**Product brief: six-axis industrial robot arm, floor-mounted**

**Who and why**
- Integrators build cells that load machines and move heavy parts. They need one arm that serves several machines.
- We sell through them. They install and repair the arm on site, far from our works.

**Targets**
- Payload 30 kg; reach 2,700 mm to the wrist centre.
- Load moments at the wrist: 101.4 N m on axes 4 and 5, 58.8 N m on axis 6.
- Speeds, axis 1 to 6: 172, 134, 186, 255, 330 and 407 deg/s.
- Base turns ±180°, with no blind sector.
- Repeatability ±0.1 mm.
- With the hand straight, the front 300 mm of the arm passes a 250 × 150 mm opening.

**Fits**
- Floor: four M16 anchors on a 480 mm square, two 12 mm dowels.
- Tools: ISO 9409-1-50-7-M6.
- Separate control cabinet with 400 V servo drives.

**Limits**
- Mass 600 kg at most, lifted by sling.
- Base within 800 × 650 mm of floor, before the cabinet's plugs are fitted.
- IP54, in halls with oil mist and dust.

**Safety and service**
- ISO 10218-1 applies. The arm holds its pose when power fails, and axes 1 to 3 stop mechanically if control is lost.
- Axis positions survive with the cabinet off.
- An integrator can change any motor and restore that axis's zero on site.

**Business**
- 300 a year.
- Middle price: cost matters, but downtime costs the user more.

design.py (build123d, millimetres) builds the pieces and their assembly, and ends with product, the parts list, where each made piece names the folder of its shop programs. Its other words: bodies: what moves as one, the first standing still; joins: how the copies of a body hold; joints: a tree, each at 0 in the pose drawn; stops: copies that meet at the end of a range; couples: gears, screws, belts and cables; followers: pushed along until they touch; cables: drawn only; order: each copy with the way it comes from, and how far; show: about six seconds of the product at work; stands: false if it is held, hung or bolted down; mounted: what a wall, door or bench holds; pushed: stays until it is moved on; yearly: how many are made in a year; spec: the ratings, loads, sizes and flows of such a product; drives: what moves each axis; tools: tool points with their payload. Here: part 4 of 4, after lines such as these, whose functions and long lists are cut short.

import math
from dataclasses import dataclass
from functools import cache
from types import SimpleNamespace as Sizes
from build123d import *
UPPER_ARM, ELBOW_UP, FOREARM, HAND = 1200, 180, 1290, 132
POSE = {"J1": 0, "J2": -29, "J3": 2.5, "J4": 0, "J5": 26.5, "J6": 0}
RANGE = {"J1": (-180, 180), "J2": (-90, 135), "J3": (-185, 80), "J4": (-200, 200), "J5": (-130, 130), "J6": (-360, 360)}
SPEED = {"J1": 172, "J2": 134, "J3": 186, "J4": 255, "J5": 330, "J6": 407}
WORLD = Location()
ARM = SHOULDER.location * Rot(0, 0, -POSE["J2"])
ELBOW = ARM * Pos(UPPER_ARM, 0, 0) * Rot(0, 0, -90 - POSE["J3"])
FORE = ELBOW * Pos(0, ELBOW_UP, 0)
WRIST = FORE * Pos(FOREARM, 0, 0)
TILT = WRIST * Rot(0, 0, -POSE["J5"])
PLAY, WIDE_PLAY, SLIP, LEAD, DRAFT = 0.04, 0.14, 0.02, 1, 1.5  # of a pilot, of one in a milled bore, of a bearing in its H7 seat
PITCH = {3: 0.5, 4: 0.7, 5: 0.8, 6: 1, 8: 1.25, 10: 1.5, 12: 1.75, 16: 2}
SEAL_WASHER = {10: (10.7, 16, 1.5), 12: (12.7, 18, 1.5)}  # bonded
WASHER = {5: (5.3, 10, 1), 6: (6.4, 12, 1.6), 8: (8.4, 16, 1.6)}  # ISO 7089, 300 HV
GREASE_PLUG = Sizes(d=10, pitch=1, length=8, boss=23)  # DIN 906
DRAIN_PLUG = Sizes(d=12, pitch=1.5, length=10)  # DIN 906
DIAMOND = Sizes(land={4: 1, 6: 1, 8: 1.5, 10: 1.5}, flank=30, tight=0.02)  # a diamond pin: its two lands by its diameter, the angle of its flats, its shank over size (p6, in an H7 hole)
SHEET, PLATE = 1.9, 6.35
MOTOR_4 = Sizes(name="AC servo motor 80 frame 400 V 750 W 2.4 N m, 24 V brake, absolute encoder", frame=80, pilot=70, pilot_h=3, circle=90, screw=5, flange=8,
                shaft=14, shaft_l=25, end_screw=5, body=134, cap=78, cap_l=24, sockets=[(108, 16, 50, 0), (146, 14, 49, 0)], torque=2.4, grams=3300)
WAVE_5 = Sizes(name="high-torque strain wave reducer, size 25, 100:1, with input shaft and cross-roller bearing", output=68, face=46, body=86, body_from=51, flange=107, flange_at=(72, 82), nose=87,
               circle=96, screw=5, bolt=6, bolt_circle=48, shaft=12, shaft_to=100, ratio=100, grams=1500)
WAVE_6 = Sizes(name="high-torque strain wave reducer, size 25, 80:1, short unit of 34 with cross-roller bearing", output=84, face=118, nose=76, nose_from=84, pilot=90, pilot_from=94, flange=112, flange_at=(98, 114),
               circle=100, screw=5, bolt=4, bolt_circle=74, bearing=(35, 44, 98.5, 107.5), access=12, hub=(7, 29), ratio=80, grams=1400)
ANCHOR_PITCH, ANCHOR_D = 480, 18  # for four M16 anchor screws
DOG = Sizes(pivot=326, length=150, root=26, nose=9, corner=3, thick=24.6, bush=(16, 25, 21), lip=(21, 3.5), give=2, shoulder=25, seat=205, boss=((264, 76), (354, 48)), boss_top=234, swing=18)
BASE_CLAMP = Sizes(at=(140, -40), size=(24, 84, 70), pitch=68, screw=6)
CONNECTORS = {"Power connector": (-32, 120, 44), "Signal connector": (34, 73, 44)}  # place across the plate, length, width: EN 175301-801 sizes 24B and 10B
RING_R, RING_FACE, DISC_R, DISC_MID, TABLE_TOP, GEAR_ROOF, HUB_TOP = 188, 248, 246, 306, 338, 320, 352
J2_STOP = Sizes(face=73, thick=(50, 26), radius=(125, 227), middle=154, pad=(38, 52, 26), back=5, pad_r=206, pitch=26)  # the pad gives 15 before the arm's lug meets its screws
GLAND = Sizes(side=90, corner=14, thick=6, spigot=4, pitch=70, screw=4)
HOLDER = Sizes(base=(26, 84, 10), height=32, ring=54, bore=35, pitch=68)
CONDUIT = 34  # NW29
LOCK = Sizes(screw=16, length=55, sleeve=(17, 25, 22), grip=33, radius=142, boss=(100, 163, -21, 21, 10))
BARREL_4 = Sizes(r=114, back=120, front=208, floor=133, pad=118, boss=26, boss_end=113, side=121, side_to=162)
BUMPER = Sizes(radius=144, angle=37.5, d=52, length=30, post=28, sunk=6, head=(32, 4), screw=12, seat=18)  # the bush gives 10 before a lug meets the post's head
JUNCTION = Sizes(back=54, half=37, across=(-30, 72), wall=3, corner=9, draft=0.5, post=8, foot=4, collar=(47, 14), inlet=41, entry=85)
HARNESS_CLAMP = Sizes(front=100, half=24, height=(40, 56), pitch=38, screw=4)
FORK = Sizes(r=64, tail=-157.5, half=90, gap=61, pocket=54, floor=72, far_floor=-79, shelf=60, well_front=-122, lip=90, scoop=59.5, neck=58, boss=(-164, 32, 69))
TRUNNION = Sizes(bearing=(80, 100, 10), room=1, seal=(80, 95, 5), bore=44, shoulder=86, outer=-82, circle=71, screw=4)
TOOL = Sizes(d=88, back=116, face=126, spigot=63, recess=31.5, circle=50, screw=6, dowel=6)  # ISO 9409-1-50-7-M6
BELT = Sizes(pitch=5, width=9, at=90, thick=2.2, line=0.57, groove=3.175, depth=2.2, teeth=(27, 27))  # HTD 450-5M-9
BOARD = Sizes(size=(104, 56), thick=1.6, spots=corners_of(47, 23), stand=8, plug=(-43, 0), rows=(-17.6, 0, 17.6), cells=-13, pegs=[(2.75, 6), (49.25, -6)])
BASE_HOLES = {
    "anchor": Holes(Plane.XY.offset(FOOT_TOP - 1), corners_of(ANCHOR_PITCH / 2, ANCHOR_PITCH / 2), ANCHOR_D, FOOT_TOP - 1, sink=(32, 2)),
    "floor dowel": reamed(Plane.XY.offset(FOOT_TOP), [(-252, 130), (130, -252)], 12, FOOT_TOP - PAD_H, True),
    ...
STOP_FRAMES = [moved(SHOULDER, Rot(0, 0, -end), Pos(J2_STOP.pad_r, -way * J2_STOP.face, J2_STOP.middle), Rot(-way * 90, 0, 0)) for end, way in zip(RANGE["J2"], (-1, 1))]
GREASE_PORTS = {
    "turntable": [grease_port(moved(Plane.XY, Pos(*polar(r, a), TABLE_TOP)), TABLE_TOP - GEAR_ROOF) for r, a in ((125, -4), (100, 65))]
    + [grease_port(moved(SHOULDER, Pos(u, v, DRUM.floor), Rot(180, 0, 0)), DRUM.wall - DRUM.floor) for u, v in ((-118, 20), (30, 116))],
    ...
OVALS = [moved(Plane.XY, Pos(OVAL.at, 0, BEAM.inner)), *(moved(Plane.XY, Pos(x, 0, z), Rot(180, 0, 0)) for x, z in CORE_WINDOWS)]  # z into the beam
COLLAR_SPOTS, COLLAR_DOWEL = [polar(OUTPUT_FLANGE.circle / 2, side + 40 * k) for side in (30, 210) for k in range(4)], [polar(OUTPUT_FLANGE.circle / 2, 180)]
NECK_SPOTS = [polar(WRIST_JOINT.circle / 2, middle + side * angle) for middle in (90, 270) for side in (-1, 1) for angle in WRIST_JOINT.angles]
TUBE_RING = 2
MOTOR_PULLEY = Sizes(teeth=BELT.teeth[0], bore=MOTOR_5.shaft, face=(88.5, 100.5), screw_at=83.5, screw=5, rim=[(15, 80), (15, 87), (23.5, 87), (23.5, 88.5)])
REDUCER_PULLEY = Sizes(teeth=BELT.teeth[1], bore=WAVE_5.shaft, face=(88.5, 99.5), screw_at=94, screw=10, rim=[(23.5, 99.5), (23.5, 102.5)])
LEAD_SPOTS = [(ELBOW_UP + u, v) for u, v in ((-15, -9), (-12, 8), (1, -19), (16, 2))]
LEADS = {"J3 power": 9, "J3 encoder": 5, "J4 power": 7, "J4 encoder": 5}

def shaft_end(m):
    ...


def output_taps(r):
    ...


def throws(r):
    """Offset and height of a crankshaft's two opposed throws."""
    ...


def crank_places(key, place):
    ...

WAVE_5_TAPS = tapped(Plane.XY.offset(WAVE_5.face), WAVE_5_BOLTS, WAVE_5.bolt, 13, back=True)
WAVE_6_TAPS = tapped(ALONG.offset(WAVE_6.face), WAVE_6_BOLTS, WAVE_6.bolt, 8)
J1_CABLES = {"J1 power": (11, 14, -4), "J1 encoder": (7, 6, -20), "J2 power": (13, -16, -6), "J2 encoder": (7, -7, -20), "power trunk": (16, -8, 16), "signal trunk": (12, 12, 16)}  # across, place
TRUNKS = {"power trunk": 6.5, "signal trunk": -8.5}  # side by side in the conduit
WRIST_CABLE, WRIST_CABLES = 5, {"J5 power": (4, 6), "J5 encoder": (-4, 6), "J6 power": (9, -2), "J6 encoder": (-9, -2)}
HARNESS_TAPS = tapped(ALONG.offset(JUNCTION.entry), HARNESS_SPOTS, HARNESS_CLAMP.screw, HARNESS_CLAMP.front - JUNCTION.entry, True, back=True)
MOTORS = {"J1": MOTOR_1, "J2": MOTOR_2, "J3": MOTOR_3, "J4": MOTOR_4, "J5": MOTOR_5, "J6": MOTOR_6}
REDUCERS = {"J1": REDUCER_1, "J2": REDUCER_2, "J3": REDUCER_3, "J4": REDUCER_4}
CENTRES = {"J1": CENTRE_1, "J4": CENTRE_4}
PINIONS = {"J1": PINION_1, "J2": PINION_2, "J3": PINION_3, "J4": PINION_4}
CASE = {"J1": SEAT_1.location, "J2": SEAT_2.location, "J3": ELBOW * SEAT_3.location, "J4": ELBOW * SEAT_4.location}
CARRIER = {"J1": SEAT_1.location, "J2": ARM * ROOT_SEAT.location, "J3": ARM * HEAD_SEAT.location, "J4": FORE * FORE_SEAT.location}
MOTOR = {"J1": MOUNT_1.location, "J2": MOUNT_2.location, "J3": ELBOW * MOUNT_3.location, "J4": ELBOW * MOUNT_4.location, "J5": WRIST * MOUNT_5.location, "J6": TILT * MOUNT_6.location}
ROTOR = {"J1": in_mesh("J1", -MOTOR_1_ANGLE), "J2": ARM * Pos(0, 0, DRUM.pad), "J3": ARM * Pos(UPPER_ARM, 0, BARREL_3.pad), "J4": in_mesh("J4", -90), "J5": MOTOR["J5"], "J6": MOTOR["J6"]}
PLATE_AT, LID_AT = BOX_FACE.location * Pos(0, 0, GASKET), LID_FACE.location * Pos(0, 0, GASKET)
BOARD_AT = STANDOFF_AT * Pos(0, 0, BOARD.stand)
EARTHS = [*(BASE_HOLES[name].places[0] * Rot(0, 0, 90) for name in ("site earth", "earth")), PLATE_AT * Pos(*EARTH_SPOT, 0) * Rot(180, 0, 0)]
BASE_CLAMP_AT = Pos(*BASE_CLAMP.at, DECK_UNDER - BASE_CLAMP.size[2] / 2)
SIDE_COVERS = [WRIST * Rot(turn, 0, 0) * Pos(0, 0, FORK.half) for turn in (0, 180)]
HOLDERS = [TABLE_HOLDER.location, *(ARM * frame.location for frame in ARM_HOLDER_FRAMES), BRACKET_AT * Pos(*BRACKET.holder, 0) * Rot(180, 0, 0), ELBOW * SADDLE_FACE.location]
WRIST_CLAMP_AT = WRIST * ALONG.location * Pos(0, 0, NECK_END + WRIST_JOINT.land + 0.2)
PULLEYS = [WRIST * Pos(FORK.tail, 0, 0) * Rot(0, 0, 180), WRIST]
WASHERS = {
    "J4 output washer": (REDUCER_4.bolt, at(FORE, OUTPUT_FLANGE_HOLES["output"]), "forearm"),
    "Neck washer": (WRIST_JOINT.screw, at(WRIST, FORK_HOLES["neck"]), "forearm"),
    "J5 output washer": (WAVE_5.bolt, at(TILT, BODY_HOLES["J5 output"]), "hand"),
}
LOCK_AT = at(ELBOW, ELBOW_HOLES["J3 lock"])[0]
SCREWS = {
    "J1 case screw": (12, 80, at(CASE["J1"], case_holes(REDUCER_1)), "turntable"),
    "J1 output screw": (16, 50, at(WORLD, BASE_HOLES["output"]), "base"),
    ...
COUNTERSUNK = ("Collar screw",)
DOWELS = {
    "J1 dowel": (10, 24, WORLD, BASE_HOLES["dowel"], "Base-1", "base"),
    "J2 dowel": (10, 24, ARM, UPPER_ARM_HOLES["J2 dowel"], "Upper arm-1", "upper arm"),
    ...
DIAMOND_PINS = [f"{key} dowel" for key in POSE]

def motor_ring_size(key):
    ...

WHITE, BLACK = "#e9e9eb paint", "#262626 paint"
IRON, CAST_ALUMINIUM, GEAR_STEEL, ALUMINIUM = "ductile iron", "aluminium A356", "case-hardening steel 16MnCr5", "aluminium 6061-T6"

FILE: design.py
MADE = {
    "Base": (IRON, WHITE), "Turntable": (IRON, WHITE), "Upper arm": (IRON, WHITE), "Elbow housing": (IRON, WHITE),
    "Forearm": (CAST_ALUMINIUM, WHITE), "Wrist fork": (CAST_ALUMINIUM, WHITE), "Side cover": (CAST_ALUMINIUM, WHITE), "Tilting body": (CAST_ALUMINIUM, WHITE),
    **{name: (GEAR_STEEL, "steel") for name in ("J1 centre gear", "J4 centre gear", "J1 centre wheel", "J4 centre wheel", "J1 pinion", "J2 input gear", "J3 input gear", "J4 pinion")},
    "J1 cable tube": ("steel C45", "blackened steel"), "J4 cable tube": ("steel C45", "blackened steel"), "J5 trunnion": ("steel C45", "blackened steel"), "Tool flange": ("steel C45", "blackened steel"),
    "J4 output flange": (ALUMINIUM, WHITE), "J6 motor ring": (ALUMINIUM, WHITE), "Motor pulley": (ALUMINIUM, "aluminium"), "Reducer pulley": (ALUMINIUM, "aluminium"),
    "J5 motor plate": ("mild steel S235", "zinc steel"), "Tension block": ("steel C45", "zinc steel"), "J1 stop tab": ("steel C45", WHITE), "J3 stop post": ("steel C45", "zinc steel"),
    "Stop dog": ("steel C45", "blackened steel"),
    "Connector plate": ("mild steel S235", WHITE), "Battery lid": ("steel DC01", WHITE), "Base cover": ("steel DC01", "zinc steel"), "Holder bracket": ("mild steel S235", WHITE),
    **{name: ("foam", "black rubber") for name in ("Plate gasket", "Lid gasket", "Junction gasket")}, "Oval cover": ("rubber NBR", "black rubber"),
    "Junction box": ("PC-ABS", "black plastic"), "Battery board": ("FR4", "green plastic"),
}
pieces = {name: {"folder": name.lower().replace(" ", "_"), "material": material, "finish": finish} for name, (material, finish) in MADE.items()}
bodies = {name: [] for name in ("base", "turntable", "upper arm", "elbow", "forearm", "hand", "flange")}
EARTH_PARTS = ("Earth washer", "Earth lug", "Earth spring washer")
COUNT = {"Side cover": 2, "Board standoff": 4, "Stop pad": 2, "Oval cover": len(OVALS), "Conduit holder": len(HOLDERS), "Table grease plug": 4, "Arm grease plug": 2, "Elbow grease plug": 4, "Motor plate washer": 4, "Motor plate nut": 4, "Encoder lead grommet": 2,
         **{name: len(EARTHS) for name in EARTH_PARTS}, **{name: len(screw[2]) for name, screw in SCREWS.items()}, **{name: len(washer[1]) for name, washer in WASHERS.items()}}
JOINTS = {"J1": ("base", "turntable"), "J2": ("turntable", "upper arm"), "J3": ("upper arm", "elbow"), "J4": ("elbow", "forearm"), "J5": ("forearm", "hand"), "J6": ("hand", "flange")}
MOTOR_ON = {"J1": "turntable", "J2": "turntable", "J3": "elbow", "J4": "elbow", "J5": "forearm", "J6": "hand"}
CARRIER_ON = {"J1": "base", "J2": "upper arm", "J3": "upper arm", "J4": "forearm"}


def copies(*names):
    return [copy for name in names for copy in ([name] if name[-2] == "-" else [f"{name}-{k + 1}" for k in range(COUNT.get(name, 1))])]


def on(body, *names):
    bodies.setdefault(body, []).extend(copies(*names))


def buy(name, what, finish=None, grams=None, material="steel", threads=()):
    pieces[name] = {"bought": what, **({"finish": finish, "material": material} if finish else {}), **({"grams": round(grams, 1)} if grams else {}), **({"threads": list(threads)} if threads else {})}


def threads_of(holes):
    return [{"male": False, "d": holes.d, "pitch": PITCH[holes.d], "from": point(p), "to": point(p, (0, 0, -holes.depth))} for p in holes.places]


def point(place, local=(0, 0, 0)):
    return [round(v, 3) for v in (place * Pos(*local)).position]


def way(place, local=(0, 0, 1)):
    return [round(v, 6) for v in ((place * Pos(*local)).position - place.position).normalized()]


# Shares of a unit's catalogue mass
MOTOR_PARTS = {"motor frame": (0.335, BLACK, "aluminium"), "stator": (0.27, "copper", "steel"), "rotor": (0.2, "steel", "steel"), "shaft key": (0, "steel", "steel"), "motor bearing": (0.007, "steel", "steel"),
               "brake": (0.13, "blackened steel", "steel"), "encoder": (0.02, "green plastic", "plastic"), "encoder cap": (0.03, BLACK, "aluminium")}
REDUCER_PARTS = {"reducer case": 0.38, "reducer carrier": 0.38, "crankshaft": 0.02, "cycloid disc": 0.06, "main bearing": 0.029, "output seal": 0.002}
BEARING_RINGS = {"outer": 0.7, "inner": 0.3}
joins = []

for key, m in MOTORS.items():
    COUNT[f"{key} motor bearing"] = 2
    for part, (share, finish, material) in MOTOR_PARTS.items():
        buy(f"{key} {part}", f"{m.name}, for {key}", finish, share * m.grams, material, threads_of(shaft_end(m)) if part == "rotor" and m.end_screw else ())
        on(f"{key} rotor" if part in ("rotor", "shaft key") else MOTOR_ON[key], f"{key} {part}")

for key, r in REDUCERS.items():
    COUNT.update({f"{key} crankshaft": 3, f"{key} cycloid disc": 2, f"{key} main bearing": 2})
    for part, share in REDUCER_PARTS.items():
        finish, material = ("black rubber", "rubber NBR") if part == "output seal" else (WHITE if part == "reducer case" and r.bearing else "steel", "steel")
        buy(f"{key} {part}", r.name, finish, share * r.grams, material, threads_of(output_taps(r)) if part == "reducer carrier" else ())
    buy(f"{key} case O ring", f"ORING {r.pilot - 5}x3")
    buy(f"{key} face O ring", f"ORING {r.ring}x3")
    buy(f"{key} motor O ring", "ORING {}x{}".format(*motor_ring_size(key)))
    if key not in CENTRES:
        COUNT[f"{key} bonded washer"] = COUNT[f"{key} output screw"]
        buy(f"{key} bonded washer", "steel washer with bonded sealing lip {} x {} x {}".format(*SEAL_WASHER[r.bolt]), "zinc steel", r.bolt / 8)  # its lip is left out
        on(CARRIER_ON[key], f"{key} bonded washer")
    on(MOTOR_ON[key], *(f"{key} {part}" for part in ("reducer case", "main bearing", "output seal", "case O ring", "motor O ring")))
    on(CARRIER_ON[key], *(f"{key} {part}" for part in ("reducer carrier", "face O ring")))
    for k in (1, 2):
        on(f"{key} disc {k}", f"{key} cycloid disc-{k}")
    for k in (1, 2, 3):
        on(f"{key} crank {k}", f"{key} crankshaft-{k}")

for key, housing, bearing, grams in (("J1", "Turntable-1", "6816", 150), ("J4", "Elbow housing-1", "6808", 33)):
    r, c = REDUCERS[key], CENTRES[key]
    for side, share in BEARING_RINGS.items():
        COUNT[f"{key} gear bearing {side} ring"] = 2
        buy(f"{key} gear bearing {side} ring", "ball bearing {} ({} x {} x {})".format(bearing, *r.bearing), "steel", share * grams)
    buy(f"{key} tube seal", "radial shaft seal NBR {} x {} x {}".format(*c.seal), "black rubber", c.seal[0] / 2, "rubber NBR")
    buy(f"{key} tube O ring", f"ORING {c.pilot - 3.5}x{TUBE_RING}")
    on(f"{key} centre gear", f"{key} centre gear", f"{key} centre wheel", f"{key} gear bearing inner ring")
    on(CARRIER_ON[key], f"{key} gear bearing outer ring-1", f"{key} cable tube", f"{key} tube O ring")
    on(MOTOR_ON[key], f"{key} gear bearing outer ring-2", f"{key} tube seal")
    # The wheel is heated and shrunk on its gear, not pushed on cold
    joins += [[f"{key} tube seal-1", housing, "press"], *([copy, f"{key} centre gear-1", "press"] for copy in copies(f"{key} gear bearing inner ring", f"{key} centre wheel"))]

J5_UNIT = {"J5 reducer housing": (0.52, "forearm"), "J5 cross roller bearing": (0.05, "forearm"), "J5 input bearing": (0.01, "forearm"), "J5 flexspline": (0.31, "hand"),
           "J5 wave generator": (0.11, "J5 input"), "J5 input key": (0, "J5 input")}
J6_UNIT = {"J6 reducer housing": (0.52, "hand"), "J6 cross roller bearing": (0.08, "hand"), "J6 flexspline": (0.29, "flange"), "J6 wave generator": (0.11, "J6 rotor")}
for unit, w, taps in ((J5_UNIT, WAVE_5, WAVE_5_TAPS), (J6_UNIT, WAVE_6, WAVE_6_TAPS)):
    for name, (share, body) in unit.items():
        buy(name, w.name, "blackened steel" if name in ("J6 reducer housing", "J6 flexspline") else "steel", share * w.grams, threads=threads_of(taps) if "flexspline" in name else ())
        on(body, name)

# The screws are class 12.9; all but those of covers, earth lugs and the lock are set with medium threadlocker, which is not listed as a join
PAINTED_OVER = ("Collar screw", "Neck screw", "Neck washer", "Side cover screw", "Lid screw")
for name, (d, length, places, body) in SCREWS.items():
    buy(name, f"{'ISO10642' if name in COUNTERSUNK else 'ISO4762'} M{d}x{length}", WHITE if name in PAINTED_OVER else None)
    on(body, name)
for name, (d, places, body) in WASHERS.items():
    buy(name, f"ISO7089 M{d}", WHITE if name in PAINTED_OVER else None)
    on(body, name)
for name, (d, length, link, hole, piece, body) in DOWELS.items():
    if name in DIAMOND_PINS:
        buy(name, f"diamond dowel pin {d} p6 x {length}, hardened and ground, head {d - PLAY:g} with lands of {DIAMOND.land[d]:g}", "steel")
    else:
        buy(name, f"ISO2338 {d}x{length}")
    on(body, name)
    joins.append([f"{name}-1", piece, "press"])

buy("Power connector", "heavy-duty bulkhead connector 24B with gasket, modular, 30 poles and earth, 500 V, up to 40 A, keyed", "grey paint", 320, "aluminium")
buy("Signal connector", "heavy-duty bulkhead connector 10B with gasket, 42 poles, 250 V 10 A, keyed", "grey paint", 220, "aluminium")
buy("Harness clamp", "split twin cable clamp with nuts, for 16 and 12 mm", "black plastic", 35, "PA6", threads_of(HARNESS_TAPS))
buy("Base cable clamp", "split cable clamp block with rubber inserts, 6 cables", "black plastic", 120, "PA6")
buy("Earth lug", "ring terminal M6 for 6 mm2", "tin", 3, "copper")
buy("Earth washer", "ISO7089 M6")
buy("Earth spring washer", "DIN137 M6")
buy("Board standoff", f"STANDOFF M3x{BOARD.stand}")
buy("Dog pin", "ISO 7379 shoulder screw 16 x 25 M12", "zinc steel", 90, threads=[{"male": True, "d": 12, "pitch": PITCH[12], "from": [0, 0, 0], "to": [0, 0, -17]}])
buy("Dog bush", "polyurethane bush {} x {} x {}, 95 Shore A".format(*DOG.bush), "#e4e2da plastic", 7, "TPU")
buy("Stop pad", "polyurethane stop pad {} x {} x {}, 95 Shore A, bonded to a 5 mm steel back".format(*J2_STOP.pad), "#e4e2da plastic", 120, "TPU")  # drawn as one solid; its screws bear on the steel
buy("J3 bumper", f"polyurethane bush {BUMPER.post} x {BUMPER.d} x {BUMPER.length}, 95 Shore A", "#e4e2da plastic", 54, "TPU")
buy("Conduit holder", "conduit holder NW29", "black plastic", 70, "PA6")
buy("Conduit seal", "split rubber end seal for an NW29 conduit, 2 cables", "black rubber", 14, "rubber NBR")
for name, plug in (*((f"{link} grease plug", GREASE_PLUG) for link in ("Table", "Arm", "Elbow", "Forearm")), ("Base drain plug", DRAIN_PLUG)):
    buy(name, f"DIN 906 taper plug M{plug.d} x {plug.pitch}", "zinc steel", plug.d * plug.length / 20, threads=[{"male": True, "d": plug.d, "pitch": plug.pitch, "from": [0, 0, 0], "to": [0, 0, -plug.length]}])
buy("J1 cable clamp", "split cable gland plate 90 x 90 with gasket and strain relief, 6 cables, IP54", "black plastic", 80, "PA6")
buy("Wrist cable clamp", "split rubber cable clamp and grommet for a 72 bore, 4 cables", "black rubber", 75, "rubber NBR")
GROMMET_SIZES = {"J3 power grommet": LEADS["J3 power"], "J4 power grommet": LEADS["J4 power"], "Encoder lead grommet": LEADS["J3 encoder"]}
for name, d in GROMMET_SIZES.items():
    buy(name, f"rubber grommet for a {d} mm cable in a {JUNCTION.wall} mm wall", "black rubber", 1, "rubber NBR")
buy("Conduit grommet", "split rubber grommet for an NW29 conduit in a 41 hole", "black rubber", 9, "rubber NBR")
buy("J5 belt", "toothed belt HTD 450-5M-9", "black rubber", 17, "rubber CR")
buy("Motor pulley screw", f"ISO4026 M4x{MOTOR_PULLEY.screw}")
buy("Reducer pulley screw", f"ISO4026 M4x{REDUCER_PULLEY.screw}")
buy("Motor plate washer", "ISO7089 M5")
buy("Motor plate nut", "ISO4032 M5")
buy("Tension bolt", "ISO4017 M4x30")
buy("Tension locknut", "ISO4032 M4")
buy("Lock sleeve", "steel spacer sleeve {} x {} x {}".format(*LOCK.sleeve), "zinc steel", 46)
for side, share in BEARING_RINGS.items():
    buy(f"J5 bearing {side} ring", "sealed ball bearing 6816-2RS (80 x 100 x 10)", "steel", share * 150)
buy("J5 trunnion seal", "radial shaft seal NBR {} x {} x {}".format(*TRUNNION.seal), "black rubber", 18, "rubber NBR")

on("stop dog", "Stop dog", "Dog bush")
on("turntable", "Turntable", "J1 stop tab", "Stop pad", "Table grease plug", "Conduit holder-1", "Conduit seal", "J1 cable clamp")
ON_THE_ARM = copies("Conduit holder")[1:4]
on("upper arm", "Upper arm", "Arm grease plug", "Oval cover", *ON_THE_ARM)
on("elbow", "Elbow housing", "Elbow grease plug", "J3 stop post", "J3 bumper", "Conduit holder-6", "Junction gasket", "Junction box", "Harness clamp", "Conduit grommet", "Lock sleeve", *GROMMET_SIZES)
on("elbow", "Holder bracket", "Conduit holder-5")  # this holder is left free for the tool's hose
on("forearm", "J4 output flange", "Forearm grease plug", "Forearm", "Wrist fork", "Wrist cable clamp", "Side cover", "J5 belt", "J5 motor plate", "Motor plate washer", "Motor plate nut", "Tension block", "Tension bolt", "Tension locknut", "J5 bearing outer ring", "J5 trunnion seal")
on("hand", "Tilting body", "J5 trunnion", "J5 bearing inner ring", "J6 motor ring")
on("flange", "Tool flange")
on("J5 rotor", "Motor pulley", "Motor pulley screw")
on("J5 input", "Reducer pulley", "Reducer pulley screw")
GEARS = {"J1": "J1 pinion", "J2": "J2 input gear", "J3": "J3 input gear", "J4": "J4 pinion"}
for key, gear in GEARS.items():
    on(f"{key} rotor", gear)
# The oval covers also catch by their beads, and the standoffs are blind and clinch in the lid
joins += [["Wrist cable clamp-1", "Wrist fork-1", "press"], ["J5 trunnion seal-1", "Wrist fork-1", "press"], ["J5 bearing inner ring-1", "J5 trunnion-1", "press"], ["Dog bush-1", "Stop dog-1", "press"], ["Conduit seal-1", "Conduit holder-1", "press"],
          *([copy, "Upper arm-1", "press"] for copy in copies("Oval cover")), *([copy, "Battery lid-1", "press"] for copy in copies("Board standoff"))]

# ---------------------------------------------------------------- joints, gearing and drives
AXES = {"J1": (WORLD * Pos(0, 0, RING_FACE), (0, 0, 1)), "J2": (ARM * Pos(0, 0, 150), (0, 0, -1)), "J3": (ELBOW * Pos(0, 0, 120), (0, 0, -1)),
        "J4": (FORE * Pos(BARREL_4.front, 0, 0), (1, 0, 0)), "J5": (WRIST, (0, 0, -1)), "J6": (TILT * Pos(WAVE_6.face, 0, 0), (1, 0, 0))}


def hinge(name, key, parent, place):
    return {"name": name, "type": "hinge", "on": parent, "moves": name, "at": point(place), "axis": way(*AXES[key])}


joints = [{**hinge(key, key, parent, AXES[key][0]), "moves": child, "range": [end - POSE[key] for end in RANGE[key]]} for key, (parent, child) in JOINTS.items()]
joints += [hinge(f"{key} rotor", key, MOTOR_ON[key], ROTOR[key]) for key in MOTORS]
joints += [hinge("J5 input", "J5", "forearm", WRIST * Pos(0, 0, FORK.floor)), {**hinge("stop dog", "J1", "base", Pos(DOG.pivot, 0, DOG.seat + DOG.thick / 2)), "range": [-DOG.swing, DOG.swing]}]
couples, RATIO = [], {}
for key, r in REDUCERS.items():
    sign = 1 if CARRIER_ON[key] == JOINTS[key][1] else -1
    sun, sun_copy = (f"{key} centre gear", f"{key} centre gear-1") if key in CENTRES else (f"{key} rotor", f"{GEARS[key]}-1")
    RATIO[key] = 1 + r.pins * r.planet / r.sun
    shafts = crank_places(key, CARRIER[key])
    joints += [hinge(f"{key} crank {k}", key, CARRIER_ON[key], place) for k, place in enumerate(shafts, 1)]
    joints += [hinge(f"{key} disc {k}", key, f"{key} crank 1", shafts[0] * Pos(offset, 0, z)) for k, (offset, z) in enumerate(throws(r), 1)]
    cranked, orbiting = ([(f"{key} {name} {k}", f"{key} {piece}-{k}") for k in range(1, count + 1)] for name, piece, count in (("crank", "crankshaft", 3), ("disc", "cycloid disc", 2)))
    if sign > 0:  # the carrier turns with the joint
        links = [(crank, (key, f"{key} reducer carrier-1"), -r.pins) for crank in cranked] + [(disc, cranked[0], -1) for disc in orbiting]
    else:  # the case does
        links = [(disc, (key, f"{key} reducer case-1"), -r.pins) for disc in orbiting] + [(crank, orbiting[0], -1) for crank in cranked]
    couples += [{"follows": follower[0], "drive": driver[0], "ratio": ratio, "between": [follower[1], driver[1]], "unit": True} for follower, driver, ratio in links]
    couples.append({"follows": sun, "drive": key, "ratio": sign * RATIO[key], "between": [sun_copy, f"{key} crankshaft-1"], "planet": True})  # the sun meshes with all three crank gears
    if key in CENTRES:
        joints.append(hinge(sun, key, MOTOR_ON[key], CARRIER[key]))
        couples.append({"follows": f"{key} rotor", "drive": sun, "ratio": -CENTRES[key].teeth / CENTRES[key].pinion, "between": [f"{GEARS[key]}-1", f"{key} centre wheel-1"]})
        RATIO[key] *= CENTRES[key].teeth / CENTRES[key].pinion
RATIO.update(J5=WAVE_5.ratio * BELT.teeth[1] / BELT.teeth[0], J6=WAVE_6.ratio)
couples += [{"follows": "J5 input", "drive": "J5", "ratio": -WAVE_5.ratio, "between": ["J5 wave generator-1", "J5 flexspline-1"], "unit": True},
            {"follows": "J5 rotor", "drive": "J5 input", "between": ["Motor pulley-1", "Reducer pulley-1"], "belt": "J5 belt-1"},
            {"follows": "J6 rotor", "drive": "J6", "ratio": -WAVE_6.ratio, "between": ["J6 wave generator-1", "J6 flexspline-1"], "unit": True}]
EFFICIENCY = {"J1": 0.85, "J2": 0.85, "J3": 0.85, "J4": 0.8, "J5": 0.73, "J6": 0.75}  # J5: the strain-wave gear of J6, and 0.97 for its belt
PEAK = {"J1": 3, "J2": 2.5, "J3": 3, "J4": 3, "J5": 1.45, "J6": 2.2}  # times rated, as far as motor and reducer bear
drives = [{"joint": key, "by": [f"{key} stator-1", f"{key} rotor-1"], "rated": (rated := round(m.torque * RATIO[key] * EFFICIENCY[key])), "peak": round(rated * PEAK[key]), "speed": SPEED[key], "brake": True}
          for key, m in MOTORS.items()]


# ---------------------------------------------------------------- order of assembly
def put(names, place=WORLD, local=(0, 0, 1), travel=80, **more):
    names = [names] if isinstance(names, str) else names
    return {"put": [copy for name in names for copy in ([name] if name[0] == "@" else copies(name))], "from": way(place, local), "travel": travel, **more}


def first(*names):
    return {"put": copies(*names)}


def group(name, *steps):
    return {"group": name, "steps": list(steps)}


def one_way(names, places, travel):
    """A step for each direction from which these copies come."""
    steps = {}
    for copy, place in zip(copies(names), places):
        steps.setdefault(tuple(round(v, 3) + 0.0 for v in way(place)), put([], place, travel=travel))["put"].append(copy)
    return list(steps.values())


def screw_in(*names):
    return [step for name in names for step in one_way(name, SCREWS[name][2], SCREWS[name][1] + 4)]


def press_in(name):
    d, length, link, hole = DOWELS[name][:4]
    return put(name, link * hole.places[0], travel=length + hole.depth)


def motor(key):
    return [f"{key} {part}" for part in MOTOR_PARTS]


def geared_motor(key):
    screw = f"{GEARS[key].replace('input ', '')} screw"
    return [group(f"{key} drive", first(*motor(key)), put(GEARS[key], ROTOR[key]), *screw_in(screw)), put(f"{key} motor O ring", MOTOR[key], (0, 0, -1), 20),
            put(f"@{key} drive", MOTOR[key], (0, 0, -1), PINIONS[key].face[1] + 30), *screw_in(f"{key} motor screw")]


def gear_bearing(key, k):
    return [f"{key} gear bearing {side} ring-{k}" for side in BEARING_RINGS]


def reducer(key):
    """Into its housing; where the joint is hollow, behind the seal and the centre gear, whose bearings are pressed on first and slide into their seats."""
    seat = CASE[key]
    unit = [first(*(f"{key} {part}" for part in REDUCER_PARTS)), put(f"{key} case O ring", seat, (0, 0, -1), in_place="opened"), put(f"{key} face O ring", seat, travel=20)]
    before = []
    if key in CENTRES:
        cluster = group(f"{key} cluster", first(f"{key} centre gear"), put(f"{key} centre wheel", seat, (0, 0, -1), 50), put(gear_bearing(key, 2), seat, (0, 0, -1), 40), put(gear_bearing(key, 1), seat, travel=40))
        before = [put(f"{key} tube seal", seat, travel=130), cluster, put(f"@{key} cluster", seat, travel=130)]
    return [*before, group(f"{key} reducer", *unit), put(f"@{key} reducer", seat, travel=150), *screw_in(f"{key} case screw")]


def cable_guide(key):
    return [group(f"{key} tube", first(f"{key} cable tube"), put(f"{key} tube O ring", CARRIER[key], (0, 0, -1), in_place="opened")), put(f"@{key} tube", CARRIER[key], travel=260), *screw_in(f"{key} tube screw")]


def plugs(name, link, place):
    return one_way(name, [place * port.places[0] for port in GREASE_PORTS[link]], 20)


def earth(k):
    return [put(f"{name}-{k}", EARTHS[k - 1], travel=20) for name in (*EARTH_PARTS, "Earth screw")]


def into_the_neck(name, travel):
    """Down into its pocket from the nearer side, then along the forearm."""
    sides = [[copy for copy, spot in zip(copies(name), NECK_SPOTS) if side * spot[1] > 0] for side in (1, -1)]
    return [{"put": names, "path": [[travel * v for v in way(FORE, X)], [60 * v for v in way(FORE, side)]]} for names, side in zip(sides, (UP, DOWN))]


X, BACK, UP, DOWN = (1, 0, 0), (-1, 0, 0), (0, 0, 1), (0, 0, -1)
# The base stands on an open frame until its cover is on. The harness is pulled in before the covers close, and the split clamps and grommets close round it; cables are no steps here
# Silicone sealant lies under the side covers and the base cover, on the flange faces of forearm and wrist and under the tool flange; it and the grease are no pieces here
order = [
    first("Base"), press_in("J1 dowel"), group("stop dog", first("Stop dog"), put("Dog bush", travel=30)), put("@stop dog"), put("Dog pin"), put("Base drain plug", BASE_HOLES["drain"].places[0], travel=20),
    group("turntable", first("Turntable"), *reducer("J1"), put("J1 stop tab", local=DOWN), *screw_in("Tab screw")),
    put("@turntable", travel=200), *screw_in("J1 output screw"), *cable_guide("J1"), put("J1 cable clamp", travel=30), *screw_in("Gland screw"), *geared_motor("J1"),
    put("Base cable clamp", local=DOWN, travel=130), *screw_in("Base clamp screw"),
    *one_way("Stop pad", [frame.location for frame in STOP_FRAMES], 30), *screw_in("Pad screw"), put("Conduit holder-1"), *screw_in("Table holder screw"), put("Conduit seal", HOLDERS[0], BACK, 25),
    *reducer("J2"), *plugs("Table grease plug", "turntable", WORLD), *geared_motor("J2"),
    group("upper arm", first("Upper arm"), press_in("J2 dowel"), press_in("J3 dowel"), put("Oval cover-1", ARM, DOWN, 30), put(copies("Oval cover")[1:], ARM, travel=30), put(ON_THE_ARM, ARM), *screw_in("Arm holder screw")),
    put("@upper arm", ARM, travel=120), put("J2 bonded washer", ARM, travel=20), *screw_in("J2 output screw"),
    group("elbow", first("Elbow housing"), *reducer("J3"), *reducer("J4"), *plugs("Elbow grease plug", "elbow", ELBOW), *geared_motor("J3"),
          group("junction", first("Junction box"), put(list(GROMMET_SIZES), ELBOW, BACK, 20), put("Conduit grommet", ELBOW, travel=30), put("Harness clamp", ELBOW, X), *screw_in("Harness clamp screw")),
          put("Junction gasket", ELBOW, BACK), put("@junction", ELBOW, BACK), *screw_in("Junction screw"), *geared_motor("J4"),
          group("output flange", first("J4 output flange"), press_in("J4 dowel"), press_in("Collar dowel"), *plugs("Forearm grease plug", "forearm", FORE)),
          put("@output flange", FORE, X), put("J4 output washer", FORE, X, 20), *screw_in("J4 output screw"), *cable_guide("J4"),
          group("J3 stop", first("J3 stop post"), put("J3 bumper", ELBOW, DOWN, 40)), put("@J3 stop", ELBOW), *screw_in("Bumper screw"),
          put("Holder bracket", ELBOW, DOWN), *screw_in("Bracket screw"), put("Conduit holder-5", ELBOW, DOWN), put("Conduit holder-6", HOLDERS[5], travel=30), *screw_in("Elbow holder screw", "Saddle screw"),
          put("Lock sleeve", LOCK_AT, travel=80), put("J3 lock screw", LOCK_AT, travel=110)),
    put("@elbow", ELBOW, DOWN, 120), put("J3 bonded washer", ARM, travel=20), *screw_in("J3 output screw"), *plugs("Arm grease plug", "upper arm", ARM),
    group("wrist", first("Wrist fork"), {"put": copies("Wrist cable clamp"), "path": [[150 * v for v in way(WRIST, X)], [140 * v for v in way(WRIST, DOWN)]]}, put("Motor plate screw", WRIST, DOWN, 180), put("J5 trunnion seal", WRIST, DOWN, 40),
          group("tilting body", first("Tilting body"), press_in("J5 dowel")), put("@tilting body", TILT, X, 200),
          put(list(J5_UNIT), WRIST), *screw_in("J5 case screw"), put("J5 output washer", WRIST, DOWN, 150), *screw_in("J5 output screw"),
          group("trunnion", first("J5 trunnion"), put(["J5 bearing outer ring", "J5 bearing inner ring"], WRIST, travel=40)), put("@trunnion", WRIST, DOWN, 50), *screw_in("Trunnion screw"),
          group("J6 drive", first("J6 motor ring"), put(motor("J6"), TILT, BACK), *screw_in("J6 motor screw")), put("@J6 drive", TILT, X, 160),
          put(list(J6_UNIT), TILT, X), *screw_in("J6 case screw", "J6 generator screw"),
          group("tool flange", first("Tool flange"), press_in("J6 dowel")), put("@tool flange", TILT, X, 30), *screw_in("Tool flange screw"),
          group("J5 drive", first("J5 motor plate"), put(motor("J5"), WRIST, DOWN), *screw_in("J5 motor screw"), put("Motor pulley", WRIST, travel=30), put("Motor pulley screw", PULLEYS[0], X, 20)),
          put("@J5 drive", WRIST, travel=180), put("Motor plate washer", WRIST, travel=20), put("Motor plate nut", WRIST, travel=20),
          group("tensioner", first("Tension bolt"), put("Tension locknut", WRIST, X, 30), put("Tension block", WRIST, X, 30)), put("@tensioner", WRIST, travel=40), *screw_in("Tension block screw"),
          put("Reducer pulley", WRIST, travel=30), put("Reducer pulley screw", PULLEYS[1], X, 20), put("J5 belt", WRIST, in_place="wound")),  # looped over the slack pulleys, then set to 76 to 90 N
    group("forearm", first("Forearm"), press_in("Neck dowel"), put("@wrist", FORE, X), *into_the_neck("Neck washer", 10), *into_the_neck("Neck screw", 34)), put("@forearm", FORE, X),
    *({"put": [copy], "path": [[56 * v for v in way(FORE, X)], [80 * v for v in way(FORE, (0, *spot))]]} for copy, spot in zip(copies("Collar screw"), COLLAR_SPOTS)),
    *one_way("Side cover", SIDE_COVERS, 40), *screw_in("Side cover screw"),
    group("connector plate", first("Connector plate"), put(list(CONNECTORS), PLATE_AT, travel=40), *screw_in("Connector screw"), *earth(3)),
    put("Plate gasket", PLATE_AT), put("@connector plate", PLATE_AT), *screw_in("Plate screw"), *earth(1), *earth(2),
    group("battery lid", first("Battery lid"), put("Board standoff", LID_AT, travel=20), put("Battery board", BOARD_AT, travel=20), *screw_in("Board screw")),
    put("Lid gasket", LID_AT), put("@battery lid", LID_AT), *screw_in("Lid screw"),
    put("Base cover", local=DOWN, travel=20), *screw_in("Base cover screw"),
]


# Supply: the cabinet (three-phase 380 V, left out) holds the fuses, the six servo drives, the brake outputs and the two-channel stop circuit, which takes the torque off and drops the brakes. Each drive limits its motor's current and heat.
# Rails: motor phases 400 V from each drive; brakes 24 V, 4 A in all; encoders 5 V, 0.9 A in all; back-up 3.6 V, under 1 mA, from the battery board, each cell through its own diode; protective earth.
# Earth: the site's wire on the lug of the base's foot; the power connector's earth pin, by a green bond each, to the base casting and to the connector plate, and by a core of each power lead to its motor and the link that carries it.
# J1 motor (9 A, 27 A peak) and brake: drive 1, power connector, J1 power lead 4 x 1.5 + 2 x 0.75 mm2. J2 motor (16 A, 40 A peak) and brake: drive 2, power connector, J2 power lead 4 x 2.5 + 2 x 0.75 mm2.
# J3 (22 A peak), J4 (7 A), J5 (6 A) and J6 (4 A) motors and brakes: drives 3 to 6, power connector, and a screened lead to each motor; the four run unbroken to their motors' plugs, in one sleeve as far as the elbow: the power trunk.
# Encoders: the drives' inputs, signal connector, and a screened lead to each; those of J3 to J6 share the sleeve of the signal trunk. The battery lead joins all six at the signal connector.
def via(body, place, local, heading):
    return [body, point(place, local), way(place, heading)]


def cable(d, *through, finish="black rubber"):
    return {"d": d, "finish": finish, "through": list(through)}


UNDER_THE_DECK = {"J1 power": 30, "J1 encoder": 16, "J2 power": 0, "J2 encoder": 4, "power trunk": -30, "signal trunk": -16}  # y at the connector
# From the base's clamp to the gland on the turntable 850 mm of cable lie free, so J1 twists them by 210 degrees a metre; they are rated for 360. Place, heading in degrees
TWIST_LOOP = [((23, -117, 66), 228), ((-70, -144, 58), 165), ((-145, -72, 54), 90), ((-70, 0, 52), 0)]


def up_the_base(name):
    """The cable's diameter, and its way from the back of a connector through the clamp, round under the deck and up the J1 tube to the gland."""
    d, u, v = J1_CABLES[name]
    return [d, connector_back("Power connector" if "power" in name else "Signal connector", UNDER_THE_DECK[name], DOWN),
            *(via("base", BASE_CLAMP_AT, (end * BASE_CLAMP.size[0] / 2, -v, -u), BACK) for end in (1, -1)), *(via("base", Pos(*place) * Rot(0, 0, heading), (0, v, -u), X) for place, heading in TWIST_LOOP),
            via("base", WORLD, (u, v, 116), UP), via("base", WORLD, (u, v, 200), UP), via("turntable", WORLD, (u, v, HUB_TOP + GLAND.thick), UP)]


def connector_back(name, across, heading):
    return via("base", PLATE_AT, (across, -CONNECTORS[name][0], PLATE - 18), heading)


def conduit(side):
    """One length, sealed at both ends: a loop behind the shoulder, a run along the upper arm's back and a loop over the elbow. The loops are as long as the ends of J2's and J3's ranges need them."""
    ring = (0, side, HOLDER.height)
    return [via("turntable", HOLDERS[0], ring, X), via("turntable", WORLD, (157 - side, 245, 347), (-0.3, 0.8, -0.55)), via("turntable", WORLD, (37, 325 - side, 292), (-1, 0.07, -0.04)),
            via("upper arm", ARM, (86, side - 8, 408), (1, -0.14, 0.2)), *(via("upper arm", holder, ring, X) for holder in HOLDERS[1:4]),
            via("elbow", ELBOW, (37 - 0.9 * side, 111 + 0.4 * side, 381), (0.35, 0.93, 0.1)), via("elbow", ELBOW, (146 - 0.7 * side, 200 - 0.7 * side, 275), (0.25, -0.2, -0.95)),
            via("elbow", HOLDERS[5], (0, -side, HOLDER.height), BACK), *(via("elbow", ELBOW, (JUNCTION.entry, ELBOW_UP - side, JUNCTION.across[1] + up), DOWN) for up in (23, -JUNCTION.wall))]


def trunk(name, *arch):
    side = TRUNKS[name]
    return cable(*up_the_base(name), via("turntable", WORLD, *arch), via("turntable", HOLDERS[0], (-HOLDER.base[0] / 2 - 3, side, HOLDER.height), X), *conduit(side),
                 via("elbow", ELBOW, (JUNCTION.entry, ELBOW_UP - side, HARNESS_CLAMP.height[0]), DOWN))


def socket_side(key, k, side):
    """Where a lead enters the side of a straight plug."""
    behind, d, reach, barrel = MOTORS[key].sockets[k]
    return via(MOTOR_ON[key], MOTOR[key], (reach - min(d / 2, (reach - MOTORS[key].frame / 2) / 2), side * 0.42 * d, -behind), (0, -side, 0))


def socket_end(key, k):
    behind, d, reach, barrel = MOTORS[key].sockets[k]
    return via(MOTOR_ON[key], MOTOR[key], (reach, barrel, -behind), (0, -1, 0) if barrel else BACK)


IN_THE_SLEEVE = {"J3 power": (0, -10), "J4 power": (0, -2), "J5 power": (5, -5), "J6 power": (-5, -5), "J3 encoder": (-2.5, 6), "J4 encoder": (-2.5, 11), "J5 encoder": (2.5, 6), "J6 encoder": (2.5, 11)}


def from_trunk(name):
    x, u = IN_THE_SLEEVE[name]
    return via("elbow", ELBOW, (JUNCTION.entry + x, ELBOW_UP + u, HARNESS_CLAMP.height[0]), DOWN)


def out_of_box(name):
    (u, v), wall = LEAD_SPOTS[list(LEADS).index(name)], JUNCTION.back + JUNCTION.wall
    bend = [via("elbow", ELBOW, (JUNCTION.entry, ELBOW_UP + IN_THE_SLEEVE[name][1], v + JUNCTION.entry - wall), DOWN)] * ("power" in name)
    return [LEADS[name], from_trunk(name), *bend, *(via("elbow", ELBOW, (x, u, v), BACK) for x in (wall, JUNCTION.back - 2))]


def down_the_forearm(name):
    u, v = WRIST_CABLES[name]
    return [WRIST_CABLE, from_trunk(name), via("elbow", FORE, (116, u, v), X), via("forearm", FORE, (290, u, v), X), *(via("forearm", WRIST_CLAMP_AT, (u, v - 10, z), UP) for z in (-19, 4))]


def round_the_cheek(u, x):
    return [via("forearm", WRIST, (-232, u, -22), (1, 0, -0.3)), via("forearm", WRIST, (-199, u, -70), (0.1, 0, -1)), via("forearm", WRIST, (-176, u, -95), X),
            via("forearm", WRIST, (x - 26, u, -95), X), via("hand", WRIST, (x, u / 3, -66), UP)]


cables = [
    cable(*up_the_base("J1 power"), via("turntable", MOTOR["J1"], (-40, -100, -100), (0.6, -0.3, -1)), via("turntable", MOTOR["J1"], (55, -85, -192), (1, 0.4, -0.2)), socket_side("J1", 0, -1)),
    cable(*up_the_base("J1 encoder"), via("turntable", MOTOR["J1"], (-62, -84, -120), (0.3, -0.2, -1)), via("turntable", MOTOR["J1"], (40, -76, -242), (1, 0.4, -0.2)), socket_side("J1", 1, -1)),
    cable(*up_the_base("J2 power"), via("turntable", WORLD, (-39, -58, 417), (-0.4, -1, 0.1)), via("turntable", WORLD, (-110, -146, 402), (-1, -0.3, -0.1)), socket_side("J2", 0, -1)),
    cable(*up_the_base("J2 encoder"), via("turntable", WORLD, (-24, -70, 432), (-0.4, -1, 0.3)), via("turntable", WORLD, (-120, -205, 456), (-1, -0.6, 0.2)), socket_side("J2", 1, -1)),
    trunk("power trunk", (20, 36, 410), (0.76, 0.55, 0.34)), trunk("signal trunk", (46, 40, 413), (0.8, 0.6, 0.15)),
    cable(CONDUIT, *conduit(0), finish="black plastic"),
    cable(*out_of_box("J3 power"), via("elbow", ELBOW, (11, 128, -36), (0.1, -0.8, -0.7)), via("elbow", ELBOW, (66, 92, -108), (0.6, -0.6, -0.7)), socket_end("J3", 0)),
    cable(*out_of_box("J3 encoder"), via("elbow", ELBOW, (-2, 134, -14), (0, -0.8, -0.7)), via("elbow", ELBOW, (48, 92, -140), (0.5, -0.5, -0.8)), socket_end("J3", 1)),
    cable(*out_of_box("J4 power"), via("elbow", MOTOR["J4"], (46, 0, 8 - MOTOR_4.sockets[0][0]), DOWN)),
    cable(*out_of_box("J4 encoder"), via("elbow", ELBOW, (4, ELBOW_UP + 9, 4), (-1, -0.2, 0)), socket_end("J4", 1)),
    cable(*down_the_forearm("J5 power"), socket_end("J5", 0)), cable(*down_the_forearm("J5 encoder"), socket_end("J5", 1)),
    cable(*down_the_forearm("J6 power"), *round_the_cheek(9, 8), socket_end("J6", 0)), cable(*down_the_forearm("J6 encoder"), *round_the_cheek(-9, -8), socket_end("J6", 1)),
    cable(5, via("base", BOARD_AT, (*BOARD.plug, BOARD.thick + 7), UP), via("base", WORLD, (80, 150, 80), (0.5, -1, -0.1)), via("base", WORLD, (220, 60, 50), (1, -0.3, 0.1)), connector_back("Signal connector", 28, UP)),
    cable(5, via("base", EARTHS[1], (0, -22, WASHER[6][2] + 3), (0, -1, 0)), via("base", WORLD, (220, 60, 116), X), connector_back("Power connector", 50, UP), finish="green plastic"),
    cable(5, via("base", EARTHS[2], (0, -22, WASHER[6][2] + 3), (0, -1, 0)), via("base", WORLD, (350, -88, 126), (-1, 0, 0.3)), via("base", WORLD, (328, -70, 130), (0, 1, 0)),
      connector_back("Power connector", -50, UP), finish="green plastic"),
]

product = {
    "name": "Six-axis industrial robot arm, 30 kg, 2700 mm",
    "yearly": 300,
    "pieces": pieces, "bodies": bodies, "joins": joins, "joints": joints, "couples": couples, "drives": drives,
    "stops": [{"joint": "stop dog", "at": side * DOG.swing, "between": ["Stop dog-1", "Base-1"]} for side in (-1, 1)],
    "followers": [{"joint": "stop dog", "between": ["Stop dog-1", "J1 stop tab-1"], "pushed": True}],
    "tools": [{"on": "Tool flange-1", "at": point(TILT, (HAND, 0, 0)), "payload_kg": 30}],
    "cables": cables, "order": order,
    "show": [
        {"move": {"J1": -40, "J2": 70, "J3": 12, "J5": 8}, "seconds": 1.4},
        {"move": {"J2": 82, "J3": 10, "J5": -4, "J6": 90}, "seconds": 0.7},
        {"move": {"J2": 35, "J3": -15, "J5": 40}, "seconds": 0.9},
        {"move": {"J1": 145, "J4": 120, "J5": -70, "J6": -280}, "seconds": 1.7},
        {"move": {"J2": 72, "J3": 20, "J4": 0, "J5": -2}, "seconds": 1},
        {"move": {key: 0 for key in JOINTS}, "seconds": 1.5}],
    "stands": False, "mounted": ["Base-1"],
    "spec": {"grams": 520000, "volts": 400, "ip": 54, "mates": [["Tool flange-1", f"PCD {TOOL.circle}"], ["Base-1", f"holes {ANCHOR_PITCH}"]],
             "loads": [{"on": "Tool flange-1", "newtons": 295, "way": list(DOWN)}, *({"joint": key, "newton_metres": load} for key, load in (("J4", 101.4), ("J5", 101.4), ("J6", 58.8)))]},
}
